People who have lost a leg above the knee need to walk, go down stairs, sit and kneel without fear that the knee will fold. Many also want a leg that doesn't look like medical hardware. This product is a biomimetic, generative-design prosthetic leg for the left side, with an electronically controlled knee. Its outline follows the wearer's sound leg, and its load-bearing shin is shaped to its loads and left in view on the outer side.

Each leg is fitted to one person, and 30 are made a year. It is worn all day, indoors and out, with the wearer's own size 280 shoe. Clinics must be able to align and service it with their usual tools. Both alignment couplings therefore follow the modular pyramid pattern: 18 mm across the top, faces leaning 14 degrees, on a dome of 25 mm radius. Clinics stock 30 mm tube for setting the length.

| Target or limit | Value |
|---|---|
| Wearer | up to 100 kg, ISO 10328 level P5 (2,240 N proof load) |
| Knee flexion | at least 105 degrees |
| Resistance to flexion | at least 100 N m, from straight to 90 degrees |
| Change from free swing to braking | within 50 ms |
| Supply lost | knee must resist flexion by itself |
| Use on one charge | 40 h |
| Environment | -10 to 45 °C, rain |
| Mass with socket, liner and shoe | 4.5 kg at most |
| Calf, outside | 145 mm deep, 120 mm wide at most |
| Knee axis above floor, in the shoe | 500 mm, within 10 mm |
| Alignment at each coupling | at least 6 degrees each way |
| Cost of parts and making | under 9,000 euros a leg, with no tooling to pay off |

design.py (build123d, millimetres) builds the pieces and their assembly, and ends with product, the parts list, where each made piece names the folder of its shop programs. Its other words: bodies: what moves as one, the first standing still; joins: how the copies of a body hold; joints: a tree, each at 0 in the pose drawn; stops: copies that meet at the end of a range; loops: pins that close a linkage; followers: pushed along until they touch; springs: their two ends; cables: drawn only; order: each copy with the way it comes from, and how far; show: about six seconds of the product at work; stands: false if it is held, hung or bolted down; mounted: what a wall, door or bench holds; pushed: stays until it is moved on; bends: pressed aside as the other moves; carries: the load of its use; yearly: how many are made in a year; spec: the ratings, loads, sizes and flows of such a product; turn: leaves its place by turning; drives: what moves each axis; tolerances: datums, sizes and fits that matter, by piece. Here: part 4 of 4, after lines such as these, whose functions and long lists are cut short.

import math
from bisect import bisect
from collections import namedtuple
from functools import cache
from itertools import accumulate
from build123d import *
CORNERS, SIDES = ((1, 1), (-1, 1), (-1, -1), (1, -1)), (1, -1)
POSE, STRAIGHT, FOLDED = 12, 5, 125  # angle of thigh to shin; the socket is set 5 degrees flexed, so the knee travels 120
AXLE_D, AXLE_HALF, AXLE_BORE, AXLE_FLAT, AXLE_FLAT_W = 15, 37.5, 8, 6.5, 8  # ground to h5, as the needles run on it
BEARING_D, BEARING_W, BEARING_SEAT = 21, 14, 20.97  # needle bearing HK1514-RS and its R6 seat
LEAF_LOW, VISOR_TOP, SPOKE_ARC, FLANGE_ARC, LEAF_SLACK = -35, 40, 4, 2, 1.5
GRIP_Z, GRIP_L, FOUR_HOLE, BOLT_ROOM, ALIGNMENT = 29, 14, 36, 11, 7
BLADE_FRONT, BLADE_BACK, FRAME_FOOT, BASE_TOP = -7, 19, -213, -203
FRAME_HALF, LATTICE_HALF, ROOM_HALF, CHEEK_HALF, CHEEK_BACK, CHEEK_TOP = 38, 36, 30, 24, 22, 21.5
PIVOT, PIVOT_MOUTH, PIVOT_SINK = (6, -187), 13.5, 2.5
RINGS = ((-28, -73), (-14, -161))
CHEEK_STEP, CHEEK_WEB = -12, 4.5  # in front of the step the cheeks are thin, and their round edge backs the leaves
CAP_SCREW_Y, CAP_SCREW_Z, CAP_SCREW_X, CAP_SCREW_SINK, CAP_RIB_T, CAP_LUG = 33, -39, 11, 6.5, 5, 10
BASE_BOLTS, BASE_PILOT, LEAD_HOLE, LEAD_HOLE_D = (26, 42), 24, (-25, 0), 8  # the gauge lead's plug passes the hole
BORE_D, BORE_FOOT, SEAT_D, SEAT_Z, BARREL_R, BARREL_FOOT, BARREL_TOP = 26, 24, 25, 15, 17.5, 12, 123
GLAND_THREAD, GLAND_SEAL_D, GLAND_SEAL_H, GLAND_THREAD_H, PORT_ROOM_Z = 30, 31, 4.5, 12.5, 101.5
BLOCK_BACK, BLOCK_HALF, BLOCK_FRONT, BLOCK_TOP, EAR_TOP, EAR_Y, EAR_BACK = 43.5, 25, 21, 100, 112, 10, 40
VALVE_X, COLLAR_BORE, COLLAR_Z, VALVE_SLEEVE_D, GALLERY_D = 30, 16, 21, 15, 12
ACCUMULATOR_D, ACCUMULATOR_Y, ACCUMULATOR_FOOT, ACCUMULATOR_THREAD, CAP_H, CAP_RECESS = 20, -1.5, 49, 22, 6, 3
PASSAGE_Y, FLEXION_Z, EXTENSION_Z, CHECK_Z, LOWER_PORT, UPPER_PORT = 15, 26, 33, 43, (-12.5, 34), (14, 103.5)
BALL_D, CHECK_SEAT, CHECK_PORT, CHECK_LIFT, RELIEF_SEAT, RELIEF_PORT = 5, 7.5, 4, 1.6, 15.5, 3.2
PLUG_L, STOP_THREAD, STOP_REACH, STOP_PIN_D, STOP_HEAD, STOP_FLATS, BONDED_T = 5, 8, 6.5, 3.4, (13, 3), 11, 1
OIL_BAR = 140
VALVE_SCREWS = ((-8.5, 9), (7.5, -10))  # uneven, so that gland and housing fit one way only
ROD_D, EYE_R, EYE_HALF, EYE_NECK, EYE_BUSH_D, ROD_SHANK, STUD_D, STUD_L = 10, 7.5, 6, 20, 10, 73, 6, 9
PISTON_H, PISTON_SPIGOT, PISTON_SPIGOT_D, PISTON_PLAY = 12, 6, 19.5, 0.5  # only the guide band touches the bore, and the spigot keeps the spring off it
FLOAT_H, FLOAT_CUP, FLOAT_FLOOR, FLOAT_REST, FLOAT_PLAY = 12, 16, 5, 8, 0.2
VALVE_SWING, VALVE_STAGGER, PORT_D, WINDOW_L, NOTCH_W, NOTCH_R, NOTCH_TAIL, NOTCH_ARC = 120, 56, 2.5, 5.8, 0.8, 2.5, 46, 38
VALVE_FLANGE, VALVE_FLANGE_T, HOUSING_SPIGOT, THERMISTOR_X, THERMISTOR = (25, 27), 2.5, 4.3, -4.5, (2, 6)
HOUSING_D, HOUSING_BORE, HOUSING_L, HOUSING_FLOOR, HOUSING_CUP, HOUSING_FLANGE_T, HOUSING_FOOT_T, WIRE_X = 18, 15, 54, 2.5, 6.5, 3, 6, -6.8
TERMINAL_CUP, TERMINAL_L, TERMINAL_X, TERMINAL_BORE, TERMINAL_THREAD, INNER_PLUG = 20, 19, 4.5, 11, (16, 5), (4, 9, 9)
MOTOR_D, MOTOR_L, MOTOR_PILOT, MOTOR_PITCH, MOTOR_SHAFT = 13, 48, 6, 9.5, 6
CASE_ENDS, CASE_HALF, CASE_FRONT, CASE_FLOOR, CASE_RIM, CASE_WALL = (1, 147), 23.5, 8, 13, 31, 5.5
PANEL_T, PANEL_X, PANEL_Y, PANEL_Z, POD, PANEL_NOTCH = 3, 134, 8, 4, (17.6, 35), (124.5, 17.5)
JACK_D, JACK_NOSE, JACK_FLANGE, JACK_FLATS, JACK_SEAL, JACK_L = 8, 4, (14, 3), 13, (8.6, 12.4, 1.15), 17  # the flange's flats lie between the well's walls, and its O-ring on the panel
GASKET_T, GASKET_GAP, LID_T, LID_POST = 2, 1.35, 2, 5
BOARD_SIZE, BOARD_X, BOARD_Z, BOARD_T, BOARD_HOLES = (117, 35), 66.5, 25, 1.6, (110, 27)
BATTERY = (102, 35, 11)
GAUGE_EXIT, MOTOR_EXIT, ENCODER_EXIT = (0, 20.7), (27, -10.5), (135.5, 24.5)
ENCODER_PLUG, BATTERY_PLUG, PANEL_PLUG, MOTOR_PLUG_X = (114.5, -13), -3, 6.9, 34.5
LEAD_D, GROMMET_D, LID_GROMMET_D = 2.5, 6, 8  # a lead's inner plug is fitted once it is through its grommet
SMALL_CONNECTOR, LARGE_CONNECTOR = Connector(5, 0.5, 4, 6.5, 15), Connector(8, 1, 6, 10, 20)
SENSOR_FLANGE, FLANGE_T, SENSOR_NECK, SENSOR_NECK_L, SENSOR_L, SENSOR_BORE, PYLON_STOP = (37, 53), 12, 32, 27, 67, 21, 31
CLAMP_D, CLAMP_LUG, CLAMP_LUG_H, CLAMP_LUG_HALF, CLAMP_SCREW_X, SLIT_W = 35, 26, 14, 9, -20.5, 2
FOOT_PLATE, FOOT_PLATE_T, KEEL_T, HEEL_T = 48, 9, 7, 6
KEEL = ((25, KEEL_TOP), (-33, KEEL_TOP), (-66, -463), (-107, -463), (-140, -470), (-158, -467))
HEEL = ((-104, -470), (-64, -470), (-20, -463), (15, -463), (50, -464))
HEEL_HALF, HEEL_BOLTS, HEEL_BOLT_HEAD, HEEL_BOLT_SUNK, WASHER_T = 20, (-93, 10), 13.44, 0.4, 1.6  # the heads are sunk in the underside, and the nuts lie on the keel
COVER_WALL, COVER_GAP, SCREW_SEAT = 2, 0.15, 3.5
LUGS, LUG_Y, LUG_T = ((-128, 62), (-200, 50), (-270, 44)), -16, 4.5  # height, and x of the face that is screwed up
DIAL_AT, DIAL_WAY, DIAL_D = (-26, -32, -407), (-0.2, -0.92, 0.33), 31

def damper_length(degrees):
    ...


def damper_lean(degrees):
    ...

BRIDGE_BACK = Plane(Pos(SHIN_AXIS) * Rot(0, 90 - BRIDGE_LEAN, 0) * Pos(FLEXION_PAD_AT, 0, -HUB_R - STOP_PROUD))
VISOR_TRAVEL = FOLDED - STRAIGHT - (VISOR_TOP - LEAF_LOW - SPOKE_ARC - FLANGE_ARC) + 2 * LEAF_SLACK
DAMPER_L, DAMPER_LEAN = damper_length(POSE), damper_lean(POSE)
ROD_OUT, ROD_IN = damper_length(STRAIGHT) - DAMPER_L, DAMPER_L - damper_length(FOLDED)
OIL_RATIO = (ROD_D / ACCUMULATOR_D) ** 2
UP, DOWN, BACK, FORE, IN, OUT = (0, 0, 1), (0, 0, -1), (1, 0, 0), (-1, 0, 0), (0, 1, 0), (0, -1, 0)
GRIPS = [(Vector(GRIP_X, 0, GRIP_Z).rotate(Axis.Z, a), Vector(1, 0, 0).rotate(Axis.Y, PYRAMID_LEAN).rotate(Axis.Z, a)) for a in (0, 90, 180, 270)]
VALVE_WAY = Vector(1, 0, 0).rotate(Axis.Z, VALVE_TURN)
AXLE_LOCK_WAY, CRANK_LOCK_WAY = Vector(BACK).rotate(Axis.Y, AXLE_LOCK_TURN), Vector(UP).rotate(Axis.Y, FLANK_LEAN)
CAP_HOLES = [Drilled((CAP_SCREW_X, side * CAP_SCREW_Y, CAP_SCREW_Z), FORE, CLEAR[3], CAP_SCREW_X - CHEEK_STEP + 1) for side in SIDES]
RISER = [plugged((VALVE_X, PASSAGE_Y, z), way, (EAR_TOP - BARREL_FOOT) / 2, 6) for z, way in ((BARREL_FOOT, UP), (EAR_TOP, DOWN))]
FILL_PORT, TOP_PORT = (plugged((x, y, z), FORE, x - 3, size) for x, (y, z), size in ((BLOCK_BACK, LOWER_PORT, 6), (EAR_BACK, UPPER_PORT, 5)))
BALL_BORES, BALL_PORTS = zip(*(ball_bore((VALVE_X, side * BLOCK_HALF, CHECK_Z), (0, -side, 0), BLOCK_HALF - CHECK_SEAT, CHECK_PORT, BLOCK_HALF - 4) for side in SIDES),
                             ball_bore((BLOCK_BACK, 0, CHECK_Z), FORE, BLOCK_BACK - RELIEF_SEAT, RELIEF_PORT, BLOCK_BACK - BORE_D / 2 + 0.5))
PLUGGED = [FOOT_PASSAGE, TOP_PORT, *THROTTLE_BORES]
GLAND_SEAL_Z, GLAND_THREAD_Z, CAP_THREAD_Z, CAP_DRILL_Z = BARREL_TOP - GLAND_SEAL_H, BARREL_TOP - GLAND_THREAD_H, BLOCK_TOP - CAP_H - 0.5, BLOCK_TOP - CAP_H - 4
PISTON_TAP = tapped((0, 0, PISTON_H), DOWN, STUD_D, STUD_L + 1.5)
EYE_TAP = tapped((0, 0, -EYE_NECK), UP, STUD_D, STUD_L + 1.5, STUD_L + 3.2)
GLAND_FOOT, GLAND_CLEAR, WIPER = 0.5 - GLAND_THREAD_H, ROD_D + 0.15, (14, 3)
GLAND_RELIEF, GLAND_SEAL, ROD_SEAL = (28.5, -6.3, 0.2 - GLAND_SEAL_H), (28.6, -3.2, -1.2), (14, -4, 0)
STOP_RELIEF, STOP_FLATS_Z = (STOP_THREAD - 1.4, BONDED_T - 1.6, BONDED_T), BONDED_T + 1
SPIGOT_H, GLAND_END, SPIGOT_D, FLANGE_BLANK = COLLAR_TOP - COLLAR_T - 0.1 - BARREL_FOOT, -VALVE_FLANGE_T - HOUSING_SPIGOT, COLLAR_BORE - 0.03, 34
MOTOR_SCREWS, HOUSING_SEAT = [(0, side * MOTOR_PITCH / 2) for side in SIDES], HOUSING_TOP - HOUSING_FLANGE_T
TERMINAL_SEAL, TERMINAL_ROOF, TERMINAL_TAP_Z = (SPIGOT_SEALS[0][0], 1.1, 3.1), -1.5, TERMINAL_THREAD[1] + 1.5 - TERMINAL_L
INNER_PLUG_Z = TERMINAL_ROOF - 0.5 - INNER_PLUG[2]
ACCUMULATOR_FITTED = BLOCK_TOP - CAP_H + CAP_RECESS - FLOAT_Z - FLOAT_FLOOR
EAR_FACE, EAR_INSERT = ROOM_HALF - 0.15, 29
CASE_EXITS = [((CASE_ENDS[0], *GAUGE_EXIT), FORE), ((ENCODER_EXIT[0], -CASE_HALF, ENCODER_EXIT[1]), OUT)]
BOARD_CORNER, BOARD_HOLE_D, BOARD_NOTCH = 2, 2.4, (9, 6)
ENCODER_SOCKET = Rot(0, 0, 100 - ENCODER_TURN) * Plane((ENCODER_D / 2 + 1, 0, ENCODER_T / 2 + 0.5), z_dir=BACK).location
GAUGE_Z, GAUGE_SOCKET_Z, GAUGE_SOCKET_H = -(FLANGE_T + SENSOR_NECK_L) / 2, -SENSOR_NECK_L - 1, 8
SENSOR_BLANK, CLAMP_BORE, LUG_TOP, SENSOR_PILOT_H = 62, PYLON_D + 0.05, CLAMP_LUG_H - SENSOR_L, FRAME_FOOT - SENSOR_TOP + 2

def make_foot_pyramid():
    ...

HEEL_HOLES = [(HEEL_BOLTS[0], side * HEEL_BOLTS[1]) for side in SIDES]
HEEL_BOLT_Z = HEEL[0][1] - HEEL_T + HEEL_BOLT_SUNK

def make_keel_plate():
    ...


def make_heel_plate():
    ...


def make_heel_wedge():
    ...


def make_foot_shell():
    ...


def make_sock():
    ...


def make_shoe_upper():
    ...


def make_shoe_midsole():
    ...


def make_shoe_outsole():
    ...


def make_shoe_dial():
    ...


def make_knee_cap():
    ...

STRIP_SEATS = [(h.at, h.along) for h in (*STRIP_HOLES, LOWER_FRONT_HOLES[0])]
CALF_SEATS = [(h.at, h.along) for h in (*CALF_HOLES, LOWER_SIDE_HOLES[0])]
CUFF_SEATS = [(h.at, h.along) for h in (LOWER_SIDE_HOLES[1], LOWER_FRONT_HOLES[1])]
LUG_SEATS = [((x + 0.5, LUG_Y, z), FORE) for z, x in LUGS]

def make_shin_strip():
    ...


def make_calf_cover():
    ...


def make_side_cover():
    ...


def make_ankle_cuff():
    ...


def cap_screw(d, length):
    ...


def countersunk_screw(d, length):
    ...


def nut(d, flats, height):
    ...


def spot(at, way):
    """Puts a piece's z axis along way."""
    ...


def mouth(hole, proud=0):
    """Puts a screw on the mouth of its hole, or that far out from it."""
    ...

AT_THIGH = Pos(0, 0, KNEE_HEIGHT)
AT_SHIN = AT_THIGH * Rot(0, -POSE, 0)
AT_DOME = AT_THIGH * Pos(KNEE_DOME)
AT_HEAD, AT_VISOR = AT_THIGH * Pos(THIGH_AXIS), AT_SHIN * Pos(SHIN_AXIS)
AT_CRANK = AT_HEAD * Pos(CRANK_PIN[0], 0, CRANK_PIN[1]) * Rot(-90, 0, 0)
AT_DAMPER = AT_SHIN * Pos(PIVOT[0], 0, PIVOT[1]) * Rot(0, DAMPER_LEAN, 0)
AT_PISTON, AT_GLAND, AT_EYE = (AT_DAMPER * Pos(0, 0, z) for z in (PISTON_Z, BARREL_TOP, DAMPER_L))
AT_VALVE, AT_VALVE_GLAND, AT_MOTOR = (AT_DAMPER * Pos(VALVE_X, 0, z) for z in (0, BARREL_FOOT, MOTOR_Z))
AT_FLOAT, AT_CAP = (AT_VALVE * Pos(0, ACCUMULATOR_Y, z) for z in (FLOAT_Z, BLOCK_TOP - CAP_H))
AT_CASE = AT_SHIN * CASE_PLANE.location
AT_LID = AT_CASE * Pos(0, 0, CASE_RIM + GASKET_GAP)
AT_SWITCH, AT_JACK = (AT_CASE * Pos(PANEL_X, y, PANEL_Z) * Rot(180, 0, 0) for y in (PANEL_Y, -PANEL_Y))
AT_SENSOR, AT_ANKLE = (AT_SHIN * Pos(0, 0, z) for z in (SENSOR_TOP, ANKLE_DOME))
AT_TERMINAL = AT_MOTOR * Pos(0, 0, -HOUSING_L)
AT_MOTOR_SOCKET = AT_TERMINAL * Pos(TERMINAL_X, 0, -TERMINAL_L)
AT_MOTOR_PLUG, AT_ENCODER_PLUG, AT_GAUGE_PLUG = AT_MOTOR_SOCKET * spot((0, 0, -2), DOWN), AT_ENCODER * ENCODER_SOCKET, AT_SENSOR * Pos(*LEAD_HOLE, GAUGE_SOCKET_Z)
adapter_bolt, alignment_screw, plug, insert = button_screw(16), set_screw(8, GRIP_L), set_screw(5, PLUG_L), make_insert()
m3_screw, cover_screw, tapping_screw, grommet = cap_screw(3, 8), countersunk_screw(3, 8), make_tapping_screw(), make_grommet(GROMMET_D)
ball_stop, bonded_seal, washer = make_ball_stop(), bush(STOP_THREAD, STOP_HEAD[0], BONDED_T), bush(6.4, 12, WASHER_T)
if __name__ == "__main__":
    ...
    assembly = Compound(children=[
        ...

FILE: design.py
        AT_ANKLE * make_foot_pyramid(),  # Foot pyramid-1
        AT_SHIN * make_keel_plate(),  # Keel plate-1
        AT_SHIN * make_heel_plate(),  # Heel plate-1
        AT_SHIN * Pos(0, 0, HEEL[2][1]) * make_heel_wedge(),  # Heel wedge-1
        *[AT_SHIN * spot((x, y, HEEL_BOLT_Z), DOWN) * countersunk_screw(6, 20) for x, y in HEEL_HOLES],  # Heel bolt
        *[AT_SHIN * Pos(x, y, HEEL[0][1] + KEEL_T) * washer for x, y in HEEL_HOLES],  # Heel washer
        *[AT_SHIN * Pos(x, y, HEEL[0][1] + KEEL_T + WASHER_T) * nut(6, 10, 5.2) for x, y in HEEL_HOLES],  # Heel nut
        AT_SHIN * make_foot_shell(),  # Foot shell-1
        AT_SHIN * make_sock(),  # Sock-1
        AT_SHIN * make_shoe_upper(),  # Shoe upper-1
        AT_SHIN * make_shoe_midsole(),  # Shoe midsole-1
        AT_SHIN * make_shoe_outsole(),  # Shoe outsole-1
        AT_SHIN * spot(Vector(DIAL_AT) + Vector(DIAL_WAY).normalized() * 4, DIAL_WAY) * make_shoe_dial(),  # Shoe dial-1
        AT_SHIN * make_knee_cap(),  # Knee cap-1
        *[AT_SHIN * mouth(h) * cap_screw(3, 30) for h in CAP_HOLES],  # Knee cap screw
        AT_SHIN * make_shin_strip(),  # Shin strip-1
        AT_SHIN * make_calf_cover(),  # Calf cover-1
        AT_SHIN * make_side_cover(),  # Side cover-1
        AT_SHIN * make_ankle_cuff(),  # Ankle cuff-1
        *[AT_SHIN * mouth(seat, SCREW_SEAT) * cover_screw for seat in STRIP_SEATS + CALF_SEATS + CUFF_SEATS + LUG_SEATS],  # Cover screw
        *[AT_SHIN * spot((x, s * EAR_INSERT, z), (0, s, 0)) * insert for x, z in RINGS for s in SIDES],  # Insert
        *[AT_SHIN * spot((CHEEK_STEP, s * CAP_SCREW_Y, CAP_SCREW_Z), BACK) * insert for s in SIDES],  # Insert
        *[AT_SHIN * spot((x, LUG_Y, z), BACK) * insert for z, x in LUGS],  # Insert
    ])


# ================================================================ the product
def point(place, at=(0, 0, 0)):
    return list((place * Pos(*at)).position)


def heading(place, way):
    return list((place * Pos(*way)).position - place.position)


def copies(name, first, last=None):
    return [f"{name}-{k}" for k in (range(1, first + 1) if last is None else range(first, last + 1))]


def each(*names):
    """Copies by name; a piece that there is one of needs no number."""
    return [n if n[0] == "@" or n[-1].isdigit() else f"{n}-1" for item in names for n in ([item] if isinstance(item, str) else item)]


def join(kind, host, *names):
    return [[name, *each(host), kind] for name in each(*names)]


def put(names, place=None, way=UP, travel=30):
    return {"put": each(names)} if place is None else {"put": each(names), "from": heading(place, way), "travel": travel}


def put_round(name, place, *moves):
    return {"put": each(name), "path": [heading(place, move) for move in moves]}


def put_into(names, place, holes, travel=20):
    """One step for each copy, along its own hole."""
    return [put(name, place, -Vector(hole[1]), travel) for name, hole in zip(names, holes)]


def joint(name, kind, on, moves, place, way, travel, **more):
    return {"name": name, "type": kind, "on": on, "moves": moves, "at": point(place), "axis": heading(place, way), "range": travel, **more}


def bend(degrees, valve, seconds):
    locked = {f"socket alignment.{way}": 0 for way in ("tilt", "lean", "turn")}
    return {"move": {"knee": degrees - POSE, "valve": valve, "accumulator": (DAMPER_L - damper_length(degrees)) * OIL_RATIO, **locked}, "seconds": seconds}  # the oil that the rod displaces moves the accumulator


def alignment(name, on, moves, place, pyramid_copy, screws):
    """A pyramid tilts in its receiver once the four set screws are backed off."""
    eased, out, swing, play = 1260, 4500, [-ALIGNMENT, ALIGNMENT], [-5, 5]  # it has two tilts; the turn is only its play between the loosened screws
    return [*(joint(body, "screw", on, body, place * Pos(tip), way, [0, out], pitch=1.25, comes_out=True) for body, (tip, way) in zip(screws, GRIPS)),
            joint(name, "ball", on, moves, place, UP, {"tilt": swing, "lean": swing, "turn": play}, after=dict.fromkeys(screws, eased), holds_by=[*screws.values()][0] + [pyramid_copy], lifted=True)]


def group(name, *steps):
    return {"group": name, "steps": list(steps)}


def made(folder, material, finish, **more):
    return {"folder": folder, "material": material, "finish": finish, **more}


def bought(name, material, finish, grams, **more):
    return {"bought": name, "material": material, "finish": finish, "grams": grams, **more}


def fastener(name, finish="stainless steel"):
    return {"bought": name, "finish": finish}


def seal(size):
    return {"bought": f"ORING {size}", "material": "rubber NBR"}


def thread(male, d, pitch, z0, z1, x=0, y=0):
    return {"male": male, "d": d, "pitch": pitch, "from": [x, y, z0], "to": [x, y, z1]}


def taper_plug(d, pitch, grams):
    return bought(f"taper thread sealing plug M{d} with hexagon socket, coated with sealant", "stainless steel 304", "stainless steel", grams, threads=[thread(True, d, pitch, 0, -PLUG_L)])


def coupling(male, size, place=Location()):
    """The thread between a sealed socket and its plug."""
    return {"male": male, "d": size.thread, "pitch": size.pitch, "from": point(place), "to": point(place, (0, 0, size.nose))}


def lead(d, finish, *through):
    return {"d": d, "finish": finish, "through": [[body, point(place, at), heading(place, way)] for body, place, at, way in through]}


ALLOY, HARD_STEEL = "aluminium 7075-T6", "stainless steel 420"
TITANIUM = "titanium grade 5"  # Ti-6Al-4V
BRIGHT, SATIN, HARD_COAT, CARBON = "aluminium", "#c4c2bc anodised aluminium", "#6b665c anodised aluminium", "#2e2f32 paint"
GEARMOTOR = "DC motor 13 mm, 7.2 V 1.5 W, with 16:1 planetary gearhead and encoder"
SHOE = "dial-laced walking shoe, size 280, left"
SOCKET_SCREWS, ANKLE_SCREWS = ({f"{end} screw {k}": [f"Alignment screw-{first + k}"] for k in range(1, 5)} for end, first in (("socket", 0), ("ankle", 4)))
EXTENDED, FLEXED = STRAIGHT - POSE, FOLDED - POSE
VALVE_FREE, VALVE_SWINGING, VALVE_YIELDING, VALVE_STANDING, VALVE_CUSHIONING = 0, 22, 46, 62, 88
LEANS = [damper_lean(a) - DAMPER_LEAN for a in range(STRAIGHT, FOLDED + 1)]
GRIP_WAYS = [(tip, -way) for tip, way in GRIPS]
STEP_LOAD, FOREFOOT, PROOF_LOAD, FOREFOOT_PROOF = 1300, -110, 2240, 2013  # for a wearer of 100 kg, ISO 10328 P5
PLUG_Z, MOTOR_TAIL, INNER_PLUG_TOP = BOARD_Z + BOARD_T + 1.5, -2 - LARGE_CONNECTOR.length, INNER_PLUG_Z + INNER_PLUG[2]
BOARD_END, NOTCH_END = BOARD_X + BOARD_SIZE[0] / 2 - 0.7, BOARD_X - BOARD_SIZE[0] / 2 + BOARD_NOTCH[0] + 0.7

product = {
    "name": "Generative-design prosthetic leg with a microprocessor hydraulic knee",
    "yearly": 30,
    "pieces": {
        "Socket": made("socket", "carbon fibre laminate", "#1b1c1f paint"),
        "Liner": bought("silicone seal-in liner with three sealing lips, above-knee, 3 mm", "silicone", "#8d9096 plastic", 340),
        "Suction valve": bought("one-way suction valve for prosthetic sockets, 16 mm", "ABS", "black plastic", 3),
        "Bolt sleeve": bought("flanged compression limiter sleeve M6 x 7", "stainless steel 304", "stainless steel", 2),
        "End disc": made("end_disc", "aluminium 6061-T6", SATIN),
        "Socket receiver": made("socket_receiver", ALLOY, "polished aluminium"),
        "Adapter bolt": fastener("ISO7380 M6x16"),
        "Alignment screw": fastener("ISO4026 M8x14"),
        "Thigh shield": made("thigh_shield", "PA12", "#505358 paint"),
        "Knee dome": made("knee_dome", "PA12", "#505358 paint"),
        "Shield screw": fastener("ISO4762 M3x12"),
        "Knee head": made("knee_head", TITANIUM, "polished titanium"),
        "Knee apron": made("knee_apron", "PA12", "#505358 plastic"),
        "Apron screw": fastener("ISO4762 M3x12"),
        "Knee visor": made("knee_visor", "PA12", "#505358 plastic"),
        "Knee axle": made("knee_axle", "bearing steel 100Cr6", "blackened steel"),
        "Axle screw": fastener("ISO4026 M6x6"),
        "Magnet holder": made("magnet_holder", "aluminium 6061-T6", BRIGHT),
        "Encoder magnet": {"bought": "MAGNET 6x3"},  # magnetised across its diameter
        "Crank pin": made("crank_pin", HARD_STEEL, "stainless steel"),
        "Crank screw": fastener("ISO4026 M4x6"),
        "Lattice frame": made("lattice_frame", ALLOY, SATIN),
        "Knee bearing": bought("sealed needle roller bearing HK1514-RS, 15 x 21 x 14", "bearing steel 100Cr6", "steel", 12),
        "Thrust washer": bought("chamfered thrust washer 15 x 24 x 2.5", "acetal (POM)", "#3a3a3a plastic", 0.9),
        "Flexion pad": made("flexion_pad", "rubber PU", "#c9a23a rubber"),  # 90 Shore A
        "Extension pad": made("extension_pad", "rubber PU", "#c9a23a rubber"),  # 90 Shore A
        "Knee encoder": bought("sealed absolute magnetic encoder, 12 bit, 3.3 V, ratiometric output, 22 mm, with M5 socket", "PBT-GF30", "black plastic", 8, threads=[coupling(True, SMALL_CONNECTOR, ENCODER_SOCKET)]),
        "Sensor plug": bought("keyed M5 cable plug, 4 pins, IP67, moulded on its lead", "PA6", "black plastic", 2, threads=[coupling(False, SMALL_CONNECTOR)]),
        "Encoder screw": fastener("ISO4762 M2.5x6"),
        "Pivot pin": made("pivot_pin", HARD_STEEL, "blackened steel"),
        "Pivot spacer": made("pivot_spacer", "acetal (POM)", "black plastic"),
        "Pivot screw": fastener("ISO4026 M3x6"),
        "Cylinder": made("cylinder", ALLOY, HARD_COAT, threads=[thread(False, GLAND_THREAD, 1, GLAND_SEAL_Z, GLAND_THREAD_Z), thread(False, ACCUMULATOR_THREAD, 1, BLOCK_TOP, CAP_THREAD_Z, VALVE_X, ACCUMULATOR_Y)]),
        "Pivot bush": bought("PTFE-lined bronze bush 12 x 14 x 15", "phosphor bronze", "bronze", 5),
        "Plug": taper_plug(5, 0.8, 0.5),
        "Riser plug": taper_plug(6, 1, 0.7),
        "Check ball": fastener(f"BALL {BALL_D}"),
        "Check spring": made("check_spring", "stainless steel 304", "stainless steel"),
        "Relief ball": fastener(f"BALL {BALL_D}"),
        "Relief spring": made("relief_spring", "spring steel", "steel"),
        "Ball stop": made("ball_stop", "stainless steel 303", "stainless steel", threads=[thread(True, STOP_THREAD, 1, -STOP_REACH, STOP_RELIEF[1])]),
        "Bonded seal": bought("self-centring bonded sealing washer M8, steel with an NBR lip", "stainless steel 304", "stainless steel", 0.5),
        "Fill valve": bought("oil filling valve with ball check and cap, taper thread M6, coated with sealant", "stainless steel 304", "stainless steel", 2, threads=[thread(True, 6, 1, 0, -PLUG_L)]),
        "Return spring": made("return_spring", "spring steel", "steel"),
        "Piston": made("piston", ALLOY, BRIGHT, threads=[thread(False, STUD_D, 1, PISTON_H, PISTON_H - PISTON_TAP.tap_depth)]),
        "Piston seal": bought("double-acting polyurethane piston seal with O-ring energiser, 26 x 21 x 2.2, 250 bar", "rubber NBR", "#2f6f5a rubber", 0.4),
        "Guide band": bought("split PTFE guide band 26 x 23 x 4", "PTFE", "#7a5a3a plastic", 1, flexible=True),
        "Piston rod": made("piston_rod", HARD_STEEL, "polished stainless steel", threads=[thread(True, STUD_D, 1, -STUD_L, -2), thread(True, STUD_D, 1, ROD_SHANK + 2, ROD_SHANK + STUD_L)]),
        "Rod eye": made("rod_eye", ALLOY, BRIGHT, threads=[thread(False, STUD_D, 1, -EYE_NECK, EYE_TAP.tap_depth - EYE_NECK)]),
        "Eye bush": bought("PTFE-lined bronze bush 8 x 10 x 12", "phosphor bronze", "bronze", 3),
        "Gland": made("gland", ALLOY, BRIGHT, threads=[thread(True, GLAND_THREAD, 1, GLAND_FOOT, GLAND_RELIEF[1])]),
        "Rod bush": bought("PTFE-lined bronze bush 10 x 12 x 12", "phosphor bronze", "bronze", 3),
        "Gland seal": seal("28.5x1.5"),
        "Rod seal": bought("polyurethane U-cup rod seal 10 x 14 x 3.5, 250 bar", "rubber NBR", "#2f6f5a rubber", 0.3),
        "Wiper": bought("rod wiper for a 10 mm rod and a 14 x 3 seat", "rubber NBR", "black rubber", 0.3),
        "Valve sleeve": made("valve_sleeve", HARD_STEEL, "stainless steel"),
        "Valve spool": made("valve_spool", HARD_STEEL, "stainless steel"),
        "Valve gland": made("valve_gland", ALLOY, HARD_COAT),
        "Valve gland seal": seal("13.5x1.5"),
        "Stem seal": seal("3.8x1.5"),
        "Oil thermistor": bought("NTC thermistor probe 10 kohm, 2 x 6 mm", "stainless steel 304", "stainless steel", 0.1),
        "Motor housing": made("motor_housing", "aluminium 6061-T6", "#3a3b3e anodised aluminium"),
        "Terminal cap": made("terminal_cap", "aluminium 6061-T6", "#3a3b3e anodised aluminium", threads=[thread(False, TERMINAL_THREAD[0], 1, -TERMINAL_L, TERMINAL_TAP_Z, TERMINAL_X)]),
        "Terminal seal": seal("13.5x1.5"),
        "Terminal screw": fastener("ISO4762 M3x8"),
        "Inner plug": bought("keyed wire-to-wire plug and socket, 8 pins in two rows, 1 A", "PA6", "white plastic", 0.4),
        "Motor socket": bought("keyed M8 panel socket, 8 pins, 1.5 A, IP67, M16 x 1 body with its own seal and wires", "brass C360", "nickel", 7,
                               threads=[thread(True, TERMINAL_THREAD[0], 1, 0, TERMINAL_THREAD[1]), coupling(True, LARGE_CONNECTOR, spot((0, 0, -2), DOWN))]),
        "Motor plug": bought("keyed M8 cable plug, 8 pins, 1.5 A, IP67, moulded on its lead", "PA6", "black plastic", 4, threads=[coupling(False, LARGE_CONNECTOR)]),
        "Valve gearmotor": bought(GEARMOTOR, "steel", "#4a4741 paint", 29, threads=[{"male": False, "d": 1.6, "pitch": 0.35, "from": [x, y, 0], "to": [x, y, -3.5]} for x, y in MOTOR_SCREWS]),
        "Valve gearmotor shaft": bought(GEARMOTOR, "steel", "steel", 1),
        "Motor screw": fastener("ISO4762 M1.6x5"),
        "Valve screw": fastener("ISO4762 M3x12"),
        "Accumulator piston": made("accumulator_piston", "acetal (POM)", "white plastic"),
        "Accumulator seal": seal("17.3x1.5"),
        "Back-up ring": bought("scarf-cut PTFE back-up ring 17.4 x 20 x 1", "PTFE", "white plastic", 0.2, flexible=True),
        "Accumulator spring": made("accumulator_spring", "spring steel", "zinc steel"),
        "Accumulator cap": made("accumulator_cap", ALLOY, BRIGHT, threads=[thread(True, ACCUMULATOR_THREAD, 1, 0, CAP_H)]),
        "Electronics case": made("case", "PA12", "#26272a paint"),
        "Case gasket": made("case_gasket", "foam", "#222222 foam"),  # closed-cell EPDM
        "Case lid": made("case_lid", "PA12", "#26272a paint"),
        "Vent membrane": bought("self-adhesive acoustic vent membrane, 8 mm", "fabric", "black fabric", 0.1),
        "Battery": bought("Li-ion battery pack 7.4 V 2 Ah, two 103450 cells, with protection and thermistor", "PVC", "#2a5caa plastic", 84),
        "Battery pad": bought("self-adhesive foam pad 80 x 22 x 1.5", "foam", "#333333 foam", 0.3),
        "Control board": made("control_board", "FR4", "green"),
        "Board screw": fastener("TAPPING 2.2x9.5"),
        "Lid screw": fastener("TAPPING 2.2x9.5"),
        "Grommet": bought("strain-relief grommet for a 2.5 mm cable, 6 mm hole", "rubber EPDM", "black rubber", 0.2),
        "Lid grommet": bought("strain-relief grommet for a 2.5 mm cable, 8 mm hole", "rubber EPDM", "black rubber", 0.3),
        "Power switch": bought("sealed latching push switch, 7 mm, 30 V 1 A", "PA6", "black plastic", 3, threads=[thread(True, 7, 0.75, -PANEL_T, 3)]),
        "Switch nut": bought("panel nut M7 x 0.75", "brass C360", "nickel", 0.6, threads=[thread(False, 7, 0.75, 0, 2)]),
        "Charging socket": bought("sealed DC power socket 5.5 x 2.1, IP67, 24 V 2 A, rear-mounted, M8 x 0.75, with flats", "brass C360", "nickel", 6, threads=[thread(True, JACK_D, 0.75, -PANEL_T, JACK_NOSE)]),
        "Socket seal": seal("9x1.5"),
        "Socket nut": bought("panel nut M8 x 0.75", "brass C360", "nickel", 0.6, threads=[thread(False, JACK_D, 0.75, 0, 2)]),
        "Dust cap": bought("tethered rubber dust cap with a pull tab, for a 5.5 mm power socket", "rubber EPDM", "black rubber", 0.9),
        "Case screw": fastener("ISO4762 M3x8", "blackened steel"),
        "Load sensor": made("load_sensor", ALLOY, "#8f8f8c anodised aluminium"),
        "Strain gauge": bought("foil strain gauge half bridge, 1000 ohm, under its coat", "PET", "#b8732e plastic", 0.1),
        "Gauge socket": bought("keyed M5 socket, 4 pins, IP67, potted in a bondable terminal block", "PBT-GF30", "black plastic", 2, threads=[coupling(True, SMALL_CONNECTOR, Pos(*LEAD_HOLE, GAUGE_SOCKET_Z))]),
        "Lower lattice": made("lower_lattice", ALLOY, SATIN),
        "Base bolt": fastener("ISO4762 M6x30"),
        "Clamp screw": fastener("ISO4762 M5x16"),
        "Pylon": made("pylon", ALLOY, BRIGHT),
        "Ankle receiver": made("ankle_receiver", ALLOY, HARD_COAT),
        "Foot pyramid": made("foot_pyramid", TITANIUM, "polished titanium"),
        # The plates are drawn stiff; toe and heel, with wedge and shell, give 17 and 16 mm under 824 N
        "Keel plate": bought("carbon keel spring for a prosthetic foot, size 26, 100 kg", "carbon fibre laminate", "#1c1c1e plastic", 92),
        "Heel plate": bought("carbon heel spring for a prosthetic foot, size 26, 100 kg", "carbon fibre laminate", "#1c1c1e plastic", 53),
        "Heel wedge": bought("microcellular polyurethane heel wedge for a prosthetic foot, 115 N/mm", "foam", "#4a4a4a foam", 9),
        "Heel washer": fastener("ISO7089 M6"),
        "Heel bolt": fastener("ISO10642 M6x20"),
        "Heel nut": fastener("ISO4032 M6"),
        "Foot shell": bought("polyurethane foot shell, size 26, left", "foam", "#c9a283 foam", 210),
        # The sock and the shoe are the wearer's own
        "Sock": bought("knitted sock", "fabric", "#17181c fabric", 25, prop=True),
        "Shoe upper": bought(SHOE, "leather", "#2c2d30 leather", 150, prop=True),
        "Shoe midsole": bought(SHOE, "foam", "#8b9298 foam", 80, prop=True),
        "Shoe outsole": bought(SHOE, "rubber", "#303235 rubber", 210, prop=True),
        "Shoe dial": bought(SHOE, "PA6", "#1a1a1c plastic", 8, prop=True),
        "Knee cap": made("knee_cap", "PA12", "#242528 paint"),
        "Knee cap screw": fastener("ISO4762 M3x30"),
        "Shin strip": made("shin_strip", "PA12", CARBON),
        "Calf cover": made("calf_cover", "PA12", CARBON),
        "Side cover": made("side_cover", "PA12", CARBON),
        "Ankle cuff": made("ankle_cuff", "PA12", CARBON),
        "Cover screw": fastener("ISO10642 M3x8", "blackened steel"),
        "Insert": {"bought": "INSERT M3x4"},
    },

    "bodies": {
        "socket": each("Socket", "Liner", "Suction valve", "End disc", "Socket receiver", "Thigh shield", "Knee dome", copies("Adapter bolt", 8), copies("Bolt sleeve", 4), copies("Shield screw", 2)),
        "knee head": each("Knee head", "Knee axle", "Axle screw", "Magnet holder", "Encoder magnet", "Crank pin", "Crank screw", "Knee apron", copies("Apron screw", 2), copies("Thrust washer", 2)),
        "visor": each("Knee visor"),
        "shin": each("Lattice frame", "Lower lattice", "Knee encoder", "Pivot pin", "Pivot screw", "Electronics case", "Case gasket", "Case lid", "Vent membrane", "Battery", "Battery pad", "Control board",
                     "Power switch", "Switch nut", "Charging socket", "Socket seal", "Socket nut", "Dust cap", "Lid grommet", "Load sensor", "Clamp screw", "Pylon", "Ankle receiver", "Knee cap", "Shin strip", "Calf cover", "Side cover", "Ankle cuff",
                     "Extension pad", "Flexion pad", "Gauge socket", *(copies(name, 2) for name in ("Knee bearing", "Grommet", "Encoder screw", "Sensor plug", "Strain gauge", "Knee cap screw")),
                     *(copies(name, 4) for name in ("Board screw", "Case screw", "Base bolt")), copies("Lid screw", 8), copies("Cover screw", 11), copies("Insert", 9)),
        "cylinder": each("Cylinder", "Return spring", "Gland", "Rod bush", "Gland seal", "Rod seal", "Wiper", "Valve sleeve", "Valve gland", "Stem seal", "Oil thermistor", "Motor housing", "Valve gearmotor",
                         "Terminal cap", "Terminal seal", "Inner plug", "Motor socket", "Motor plug", "Accumulator spring", "Accumulator cap", "Vent membrane-2", "Relief ball", "Relief spring", "Fill valve", copies("Plug", 4), copies("Ball stop", 3), copies("Bonded seal", 3),
                         *(copies(name, 2) for name in ("Pivot bush", "Pivot spacer", "Valve gland seal", "Riser plug", "Check ball", "Check spring", "Motor screw", "Valve screw", "Terminal screw"))),
        "rod": each("Piston rod", "Piston", "Piston seal", "Guide band", "Rod eye", "Eye bush"),
        "valve": each("Valve spool", "Valve gearmotor shaft"),
        "accumulator": each("Accumulator piston", "Accumulator seal", "Back-up ring"),
        "foot": each("Foot pyramid", "Keel plate", "Heel plate", "Foot shell", "Sock", "Shoe upper", "Shoe midsole", "Shoe outsole", "Shoe dial", copies("Adapter bolt", 9, 12), copies("Heel bolt", 2), copies("Heel nut", 2),
                     "Heel wedge", copies("Heel washer", 2)),
        **SOCKET_SCREWS, **ANKLE_SCREWS,
    },
    # Screws in metal and the rod's studs, gland and cap take thread lock, and the socket's bolts sealant, which no join names
    "joins": [
        *join("glue", "Socket", "End disc", "Suction valve"),
        *join("glue", "Socket", "Thigh shield"),  # by peelable tape on its three pads
        *join("press", "Socket", "Liner"),  # its lips grip and seal all round; the leg's weight and swing then draw 0.08 bar of suction under them
        *join("glue", "Magnet holder", "Knee axle", "Encoder magnet"),
        *join("press", "Lattice frame", copies("Knee bearing", 2), "Flexion pad", "Extension pad"), *join("press", "Knee head", copies("Thrust washer", 2)),
        *join("press", "Pivot bush-1", "Pivot spacer-1"), *join("press", "Pivot bush-2", "Pivot spacer-2"), *join("glue", "Valve gland", "Oil thermistor"), *join("glue", "Heel plate", "Heel wedge"),
        *join("press", "Cylinder", copies("Pivot bush", 2), "Valve sleeve"), *join("press", "Rod eye", "Eye bush"), *join("press", "Gland", "Rod bush", "Wiper"), *join("press", "Charging socket", "Dust cap"),
        *join("press", "Electronics case", copies("Insert", 4)), *join("press", "Knee cap", copies("Insert", 5, 6)), *join("press", "Side cover", copies("Insert", 7, 9)),  # knurled, and set with heat
        *join("glue", "Battery", "Battery pad"), *join("glue", "Case lid", "Vent membrane"), *join("glue", "Accumulator cap", "Vent membrane-2"), *join("glue", "Load sensor", copies("Strain gauge", 2), "Gauge socket"),
        *join("clamp", "Pylon", "Load sensor"), *join("glue", "Pylon", "Ankle receiver"), *join("snap", "Heel plate", "Foot shell"),
    ],
    # Knee and alignment each have their whole range. Shield and dome are printed for one wearer's alignment, and a socket that is set more flexed meets the calf before the stop
    "joints": [
        *alignment("socket alignment", "socket", "knee head", AT_DOME, "Knee head-1", SOCKET_SCREWS),
        joint("knee", "hinge", "knee head", "shin", AT_HEAD, OUT, [EXTENDED, FLEXED], holds_by="load", lifted=True),  # the wearer's weight and hip move it, against the damper
        joint("visor", "hinge", "shin", "visor", AT_VISOR, IN, [0, VISOR_TRAVEL], holds_by="load"),  # the apron lifts it, and it is meant to fall back on the cap's rib
        joint("damper pivot", "hinge", "shin", "cylinder", AT_DAMPER, IN, [min(LEANS), max(LEANS)]),
        joint("piston rod", "slide", "cylinder", "rod", AT_PISTON, UP, [-ROD_IN, ROD_OUT]),
        joint("valve", "hinge", "cylinder", "valve", AT_VALVE * Pos(0, 0, COLLAR_Z), DOWN, [0, VALVE_SWING]),
        joint("accumulator", "slide", "cylinder", "accumulator", AT_FLOAT, UP, [-ROD_OUT * OIL_RATIO, ROD_IN * OIL_RATIO], holds_by="load"),
        *alignment("ankle alignment", "shin", "foot", AT_ANKLE, "Foot pyramid-1", ANKLE_SCREWS),
    ],
    "loops": [{"between": ["rod", "knee head"], "at": point(AT_CRANK), "axis": list(IN)}],
    "stops": [{"joint": "knee", "at": EXTENDED, "between": each("Knee head", "Extension pad")}, {"joint": "knee", "at": FLEXED, "between": each("Knee head", "Flexion pad")},
              {"joint": "visor", "at": 0, "between": each("Knee visor", "Knee cap")}],
    "followers": [{"joint": "visor", "between": each("Knee visor", "Knee apron"), "pushed": True}],
    "springs": [{"copy": "Return spring-1", "from": ["cylinder", point(AT_DAMPER, (0, 0, SEAT_Z))], "to": ["rod", point(AT_PISTON)]},
                {"copy": "Accumulator spring-1", "from": ["accumulator", point(AT_FLOAT, (0, 0, FLOAT_FLOOR))], "to": ["cylinder", point(AT_FLOAT, (0, 0, FLOAT_FLOOR + ACCUMULATOR_FITTED))]}],
    "bends": [each("Sock", "Ankle cuff"), each("Shoe upper", "Ankle cuff")],
    # The wearer's hip swings the knee; the controller only turns the valve that brakes it.
    # The balanced spool takes 0.012 N m at full pressure, half of it in the stem seal, and turns from open to yielding in 20 ms.
    "drives": [{"joint": "valve", "by": each("Valve gearmotor", "Valve gearmotor shaft"), "rated": 0.018, "peak": 0.045, "speed": 3600}],
    # Rails: battery, 7.4 V and 0.8 A at most, through fuse F1 on BT1; the power switch on J2 connects it to the bridge and to the 3.3 V regulator (60 mA).
    # Charging socket, 12 V and 0.25 A from a wall adapter, on J2 through fuse F2 to the charger, which gives the pack 0.28 A up to 8.4 V. Knee encoder, 3.3 V, on J3 to the controller's converter.
    # Valve motor, 7.4 V and 0.6 A at stall, on J4 from the bridge; its encoder and the oil thermistor, 3.3 V, on J4 too. Strain gauges, 3.3 V, on J5 to the gauge amplifier.
    # Each 3.3 V supply that leaves the case has a feed resistor of its own, which passes 33 to 100 mA into a short, so the controller outlives a shorted lead, shuts the valve and sounds the buzzer.
    # The shut valve is the brake. There is no stop button: when the supply fails, a supercapacitor, 5 V and 2 J, turns the valve to high resistance, with 0.028 N m at stall.
    # The valve is parked there at switch-off, and stays there until the controller reads the reserve as full. With the oil over 75 C the buzzer warns.
    # The case is closed with its three leads on it; each ends in a sealed plug that is screwed to its unit on the leg.
    # Each lead is gripped by its grommet and has a cable tie behind it, which isn't drawn
    "cables": [
        lead(LEAD_D, "black rubber", ("shin", AT_CASE, (*ENCODER_PLUG, PLUG_Z), BACK), ("shin", AT_CASE, (BOARD_END, ENCODER_PLUG[1] + 2, PLUG_Z + 2), BACK), ("shin", AT_CASE, (ENCODER_EXIT[0], 4 - CASE_HALF, ENCODER_EXIT[1]), OUT),
             ("shin", AT_CASE, (ENCODER_EXIT[0], -2 - CASE_HALF, ENCODER_EXIT[1]), OUT), ("shin", AT_SHIN, (-17, FRAME_HALF + 3.5, -55), (0.96, 0, 0.28)), ("shin", AT_ENCODER_PLUG, (0, 0, SMALL_CONNECTOR.length), DOWN)),
        lead(LEAD_D, "black rubber", ("shin", AT_CASE, (MOTOR_PLUG_X, MOTOR_EXIT[1], PLUG_Z), FORE), ("shin", AT_LID, (*MOTOR_EXIT, LID_T + 1.2), UP), ("shin", AT_SHIN, (-7, 19, -180), DOWN),
             ("shin", AT_SHIN, (PIVOT[0], 20, BASE_TOP + 3.5), BACK), ("shin", AT_SHIN, (BLADE_BACK - 1, 20, BASE_TOP + 3.5), BACK), ("shin", AT_SHIN, (30, 20, -215), DOWN),
             ("cylinder", AT_MOTOR_SOCKET, (-3, 20, MOTOR_TAIL), DOWN), ("cylinder", AT_MOTOR_SOCKET, (-1.5, 10, MOTOR_TAIL - 10), OUT), ("cylinder", AT_MOTOR_SOCKET, (0, 0, MOTOR_TAIL), UP)),
        lead(2, "black rubber", ("cylinder", AT_MOTOR_SOCKET, (0, 0, TERMINAL_THREAD[1]), UP), ("cylinder", AT_TERMINAL, (TERMINAL_X, 0, INNER_PLUG_Z), UP)),
        lead(2, "black rubber", ("cylinder", AT_TERMINAL, (TERMINAL_X, 0, INNER_PLUG_TOP), UP), ("cylinder", AT_MOTOR, (TERMINAL_X - 1, 0, -MOTOR_L), UP)),  # its slack lies coiled round the plug
        *[lead(0.4, "white plastic", ("cylinder", AT_VALVE_GLAND, (THERMISTOR_X - 0.5, y, GLAND_END), DOWN), ("cylinder", AT_MOTOR, (WIRE_X - 0.1, y, HOUSING_FLOOR - 0.5), DOWN),
               ("cylinder", AT_MOTOR, (WIRE_X - 0.1, y, 0.2 - MOTOR_L), DOWN), ("cylinder", AT_MOTOR, (-TERMINAL_BORE / 2, y, -1.1 - MOTOR_L), BACK),
               ("cylinder", AT_TERMINAL, (TERMINAL_X - 1.6, y, INNER_PLUG_TOP), DOWN)) for y in (-0.22, 0.22)],
        lead(LEAD_D, "black rubber", ("shin", AT_CASE, (NOTCH_END, 0, PLUG_Z), FORE), ("shin", AT_CASE, (CASE_ENDS[0] + 3, *GAUGE_EXIT), FORE), ("shin", AT_SHIN, (*LEAD_HOLE, BASE_TOP), DOWN),
             ("shin", AT_GAUGE_PLUG, (0, 0, SMALL_CONNECTOR.length), DOWN)),
        lead(1, "red plastic", ("shin", AT_SENSOR, (-CLAMP_D / 2 - 2.5, 0, GAUGE_SOCKET_Z), UP), ("shin", AT_SENSOR, (-SENSOR_NECK / 2 - 0.8, 0, GAUGE_Z), (0.6, 0, 0.8))),
        lead(1, "red plastic", *(("shin", AT_SENSOR * Rot(0, 0, a), (SENSOR_NECK / 2 + 1, 0, GAUGE_Z), IN) for a in (20, 90, 160))),
        *[lead(1, finish, ("shin", AT_CASE, (BOARD_X + BATTERY[0] / 2, y, CASE_FLOOR + 5), BACK), ("shin", AT_CASE, (BOARD_END + 5, y, 23), UP), ("shin", AT_CASE, (BOARD_END, y, PLUG_Z), FORE))
          for finish, y in (("red plastic", BATTERY_PLUG - 1), ("black plastic", BATTERY_PLUG), ("white plastic", BATTERY_PLUG + 1))],
        *[lead(0.8, finish, ("shin", AT_JACK, (x, 0, -JACK_L), DOWN), ("shin", AT_CASE, (PANEL_X + x, -2, 30), IN), ("shin", AT_CASE, (BOARD_END, y, PLUG_Z), FORE))
          for finish, x, y in (("red plastic", 2, PANEL_PLUG - 0.5), ("black plastic", 0, PANEL_PLUG - 1.5))],
        *[lead(0.8, "red plastic", ("shin", AT_SWITCH, (x, 0, -19.1), DOWN), ("shin", AT_CASE, (BOARD_END, y, PLUG_Z), FORE)) for x, y in ((2.25, PANEL_PLUG + 1.5), (-2.25, PANEL_PLUG + 0.5))],
    ],
    "order": [
        group("gland", put("Gland"), put("Rod bush", AT_GLAND, DOWN), put("Rod seal", AT_GLAND, UP), put("Wiper", AT_GLAND, UP), put("Gland seal", AT_GLAND, DOWN)),
        group("piston", put("Piston"), put("Guide band", AT_PISTON, UP), put("Piston seal", AT_PISTON, DOWN)),
        group("eye", put("Rod eye"), put("Eye bush", AT_EYE, IN)),
        group("float", put("Accumulator piston"), put("Back-up ring", AT_FLOAT, DOWN), put("Accumulator seal", AT_FLOAT, DOWN)),
        group("spool", put("Valve gland"), put("Stem seal", AT_VALVE, UP), put("Valve gland seal-1", AT_VALVE, UP), put("Valve gland seal-2", AT_VALVE, DOWN), put("Oil thermistor", AT_VALVE, DOWN), put("Valve spool", AT_VALVE, UP)),
        group("valve drive", put("Motor housing"), put(["Valve gearmotor", "Valve gearmotor shaft"], AT_MOTOR, DOWN, 70), put(copies("Motor screw", 2), AT_MOTOR, UP, 15)),
        group("terminal", put("Terminal cap"), put("Inner plug", AT_TERMINAL, DOWN), put("Motor socket", AT_TERMINAL, DOWN), put("Terminal seal", AT_TERMINAL, UP, 10)),
        group("rod", put("Piston rod"), put("@piston", AT_PISTON, DOWN)),
        group("damper", put("Cylinder"), *[put(f"{name}-{k + 1}", AT_DAMPER, (0, s, 0)) for name in ("Pivot bush", "Pivot spacer") for k, s in enumerate(SIDES)], put("Valve sleeve", AT_VALVE, DOWN, 55),
              *[step for names in (each(copies("Check ball", 2), "Relief ball"), each(copies("Check spring", 2), "Relief spring"), copies("Bonded seal", 3), copies("Ball stop", 3)) for step in put_into(names, AT_DAMPER, BALL_BORES, 35)],
              *put_into(each(copies("Plug", 4), copies("Riser plug", 2), "Fill valve"), AT_DAMPER, [*PLUGGED, *RISER, FILL_PORT], 10),
              put("@spool", AT_VALVE, DOWN, 70), put("@valve drive", AT_VALVE, DOWN, 40), *[put_round(name, AT_VALVE, (0, 0, -14), (0, 2 * y, 0)) for name, (_, y) in zip(copies("Valve screw", 2), VALVE_SCREWS)],
              put("@terminal", AT_VALVE, DOWN), put(copies("Terminal screw", 2), AT_VALVE, DOWN),
              put("@float", AT_VALVE, UP, 70), put("Accumulator spring", AT_VALVE, UP, 70), put("Accumulator cap", AT_VALVE, UP, 35), put("Vent membrane-2", AT_VALVE, UP),
              put("Return spring", AT_DAMPER, UP, 115), put("@rod", AT_DAMPER, UP, 60), put("@gland", AT_DAMPER, UP, 80), put("@eye", AT_DAMPER, UP, 15)),  # oil is drawn in under vacuum through the fill valve, and pumped on until the accumulator stands at its depth
        group("jack", put("Charging socket"), put("Socket seal", AT_JACK, UP, 10)),
        group("lid", put("Case lid"), put("Lid grommet", AT_LID, UP, 10), put("Vent membrane", AT_LID, UP, 10)),
        group("case", put("Electronics case"), *[put(f"Insert-{k + 1}", AT_SHIN, (0, s, 0), 10) for k, s in enumerate(SIDES * 2)], *[put(f"Grommet-{k + 1}", AT_CASE, way, 10) for k, (_, way) in enumerate(CASE_EXITS)],
              put("Power switch", AT_CASE, UP), put("Switch nut", AT_CASE, DOWN), put("@jack", AT_CASE, UP), put("Socket nut", AT_CASE, DOWN), put("Dust cap", AT_CASE, DOWN), put("Battery", AT_CASE, UP), put("Battery pad", AT_CASE, UP),
              put("Control board", AT_CASE, UP), put(copies("Board screw", 4), AT_CASE, UP), put("Case gasket", AT_CASE, UP), put("@lid", AT_CASE, UP), put(copies("Lid screw", 8), AT_CASE, UP)),
        group("sensor", put("Load sensor"), put("Strain gauge-1", AT_SHIN, FORE), put("Strain gauge-2", AT_SHIN, BACK), put("Gauge socket", AT_SHIN, FORE),
              put_round("Lower lattice", AT_SHIN, (0, 0, SENSOR_PILOT_H + 0.3), (-80, 0, 0))),
        group("head", put("Knee head"), put("Knee apron", AT_HEAD, FORE, 60), put(copies("Apron screw", 2), AT_HEAD, UP, 40), put("Knee visor", AT_HEAD, FORE, 110),
              *[put(f"Thrust washer-{k + 1}", AT_HEAD, (0, s, 0), 10) for k, s in enumerate(SIDES)]),
        group("pylon", put("Pylon"), put("Ankle receiver", AT_SHIN, DOWN)),
        group("foot", put("Foot pyramid"), put("Keel plate", AT_SHIN, DOWN), put(copies("Adapter bolt", 9, 12), AT_SHIN, DOWN), put("Heel wedge", AT_SHIN, DOWN), put("Heel plate", AT_SHIN, DOWN),
              put(copies("Heel bolt", 2), AT_SHIN, DOWN), put(copies("Heel washer", 2), AT_SHIN, UP), put(copies("Heel nut", 2), AT_SHIN, UP)),
        group("shield", put("Thigh shield"), put("Knee dome", AT_THIGH, BACK, 100)),
        group("socket", put("End disc"), put("Socket receiver", AT_THIGH, DOWN), put(copies("Adapter bolt", 4), AT_THIGH, DOWN), put("Socket", AT_THIGH, UP), put(copies("Bolt sleeve", 4), AT_THIGH, UP, 260),
              put(copies("Adapter bolt", 5, 8), AT_THIGH, UP, 260), put("Suction valve", AT_THIGH, VALVE_WAY), put("Liner", AT_THIGH, UP, 260),
              put("@shield", AT_THIGH, DOWN, 140), put(copies("Shield screw", 2), AT_THIGH, DOWN)),
        group("knee cap", put("Knee cap"), put(copies("Insert", 5, 6), AT_SHIN, BACK, 80)),
        group("side cover", put("Side cover"), put(copies("Insert", 7, 9), AT_SHIN, BACK, 10)),
        put("Lattice frame"), *[put(f"Knee bearing-{k + 1}", AT_SHIN, (0, s, 0)) for k, s in enumerate(SIDES)], put("Flexion pad", AT_SHIN, BRIDGE_BACK.z_dir, 50), put("Extension pad", AT_SHIN, UP, 40),
        put("@case", AT_SHIN, BACK, 100), *[put(f"Case screw-{k + 1}", AT_SHIN, (0, s, 0), 15) for k, s in enumerate(SIDES * 2)],
        put("@sensor", AT_SHIN, DOWN), put(copies("Base bolt", 4), AT_SHIN, DOWN, 120),
        {**put("@head", AT_SHIN, UP, 60), "turn": {"at": point(AT_HEAD), "axis": list(IN), "angle": 45}}, put("Knee axle", AT_SHIN, OUT, 80), put("Axle screw", AT_HEAD, AXLE_LOCK_WAY),
        put("@damper", AT_SHIN, BACK, 80), put("Pivot pin", AT_SHIN, IN, 80), put("Pivot screw", AT_SHIN, BACK, 15),
        put("Crank pin", AT_THIGH, OUT, 60), put("Crank screw", AT_HEAD, CRANK_LOCK_WAY, 15),
        put("Magnet holder", AT_SHIN, IN, 15), put("Encoder magnet", AT_SHIN, IN, 10), put("Knee encoder", AT_SHIN, IN, 15), put(copies("Encoder screw", 2), AT_SHIN, IN, 10),
        put("Sensor plug-1", AT_ENCODER_PLUG, UP, 8), put_round("Sensor plug-2", AT_SHIN, (0, 0, 5), (0, -12, 0), (3, 0, -25), (0, -60, 0)), put("Motor plug", AT_MOTOR_PLUG, UP, 10),
        put("@pylon", AT_SHIN, DOWN, 100), put("Clamp screw", AT_SHIN, OUT, 40), put("Ankle cuff", AT_SHIN, DOWN, 170), *put_into(copies("Cover screw", 7, 8), AT_SHIN, CUFF_SEATS),
        put("@foot", AT_SHIN, DOWN), *put_into(copies("Alignment screw", 5, 8), AT_ANKLE, GRIP_WAYS),
        put("Foot shell", AT_SHIN, DOWN, 120), put("Sock", AT_SHIN, DOWN, 140), put(["Shoe upper", "Shoe midsole", "Shoe outsole", "Shoe dial"], AT_SHIN, DOWN, 170),  # these are stretched on over the toe
        put("@socket", AT_THIGH, UP, 60), *put_into(copies("Alignment screw", 4), AT_DOME, GRIP_WAYS, 70),
        put("@knee cap", AT_SHIN * Rot(0, LEAF_LOW, 0), FORE, 130), *put_into(copies("Knee cap screw", 2), AT_SHIN, CAP_HOLES, 50),
        put("Shin strip", AT_SHIN, FORE), *put_into(copies("Cover screw", 3), AT_SHIN, STRIP_SEATS), put("Calf cover", AT_SHIN, IN, 80), *put_into(copies("Cover screw", 4, 6), AT_SHIN, CALF_SEATS),
        put("@side cover", AT_SHIN, OUT, 50), *put_into(copies("Cover screw", 9, 11), AT_SHIN, LUG_SEATS),
    ],
    "show": [
        *[bend(*step) for step in 2 * ((STRAIGHT, VALVE_STANDING, 0.5), (15, VALVE_YIELDING, 0.4), (65, VALVE_SWINGING, 0.6), (POSE, VALVE_CUSHIONING, 0.4))],
        bend(POSE, VALVE_YIELDING, 0.2), bend(FOLDED, VALVE_SWINGING, 1.3), bend(POSE, VALVE_FREE, 1),
    ],
    "tolerances": {"Knee axle": {"features": [{"at": [0, AXLE_D / 2, CHEEK_HALF + BEARING_W / 2], "size": "h5", "ra": 0.2}]}},
    "stands": False,
    "mounted": each("Socket"),  # it is worn on the thigh
    "carries": [{"on": each("Foot pyramid"), "newtons": PROOF_LOAD, "way": heading(AT_SHIN, UP)}],
    "spec": {
        "grams": 4500,
        "volts": 7.4, "watts": 0.3, "run_hours": 40, "use": "worn, outdoor", "celsius": [-10, 45],
        "loads": [{"in": "Cylinder-1", "bar": OIL_BAR},
                  *({"on": "Keel plate-1", "newtons": load, "way": heading(AT_SHIN, UP), "at": point(AT_SHIN, (FOREFOOT, 0, KEEL[3][1] - KEEL_T))} for load in (STEP_LOAD, FOREFOOT_PROOF))],
        # Oil leaves the lower chamber in flexion and the upper one in extension, each through its own port of the valve
        "flows": [{"of": "hydraulic oil", "bar": OIL_BAR, "in": point(AT_VALVE, (0, y, z)), "out": point(AT_VALVE, (0, 0, ACCUMULATOR_FOOT + 2)), "open": {"valve": VALVE_FREE}, "shut": {"valve": shut}, "bore": 2}
                  for y, z, shut in ((-PASSAGE_Y, FLEXION_Z, VALVE_CUSHIONING), (PASSAGE_Y, EXTENSION_Z, VALVE_SWING))],
    },
}
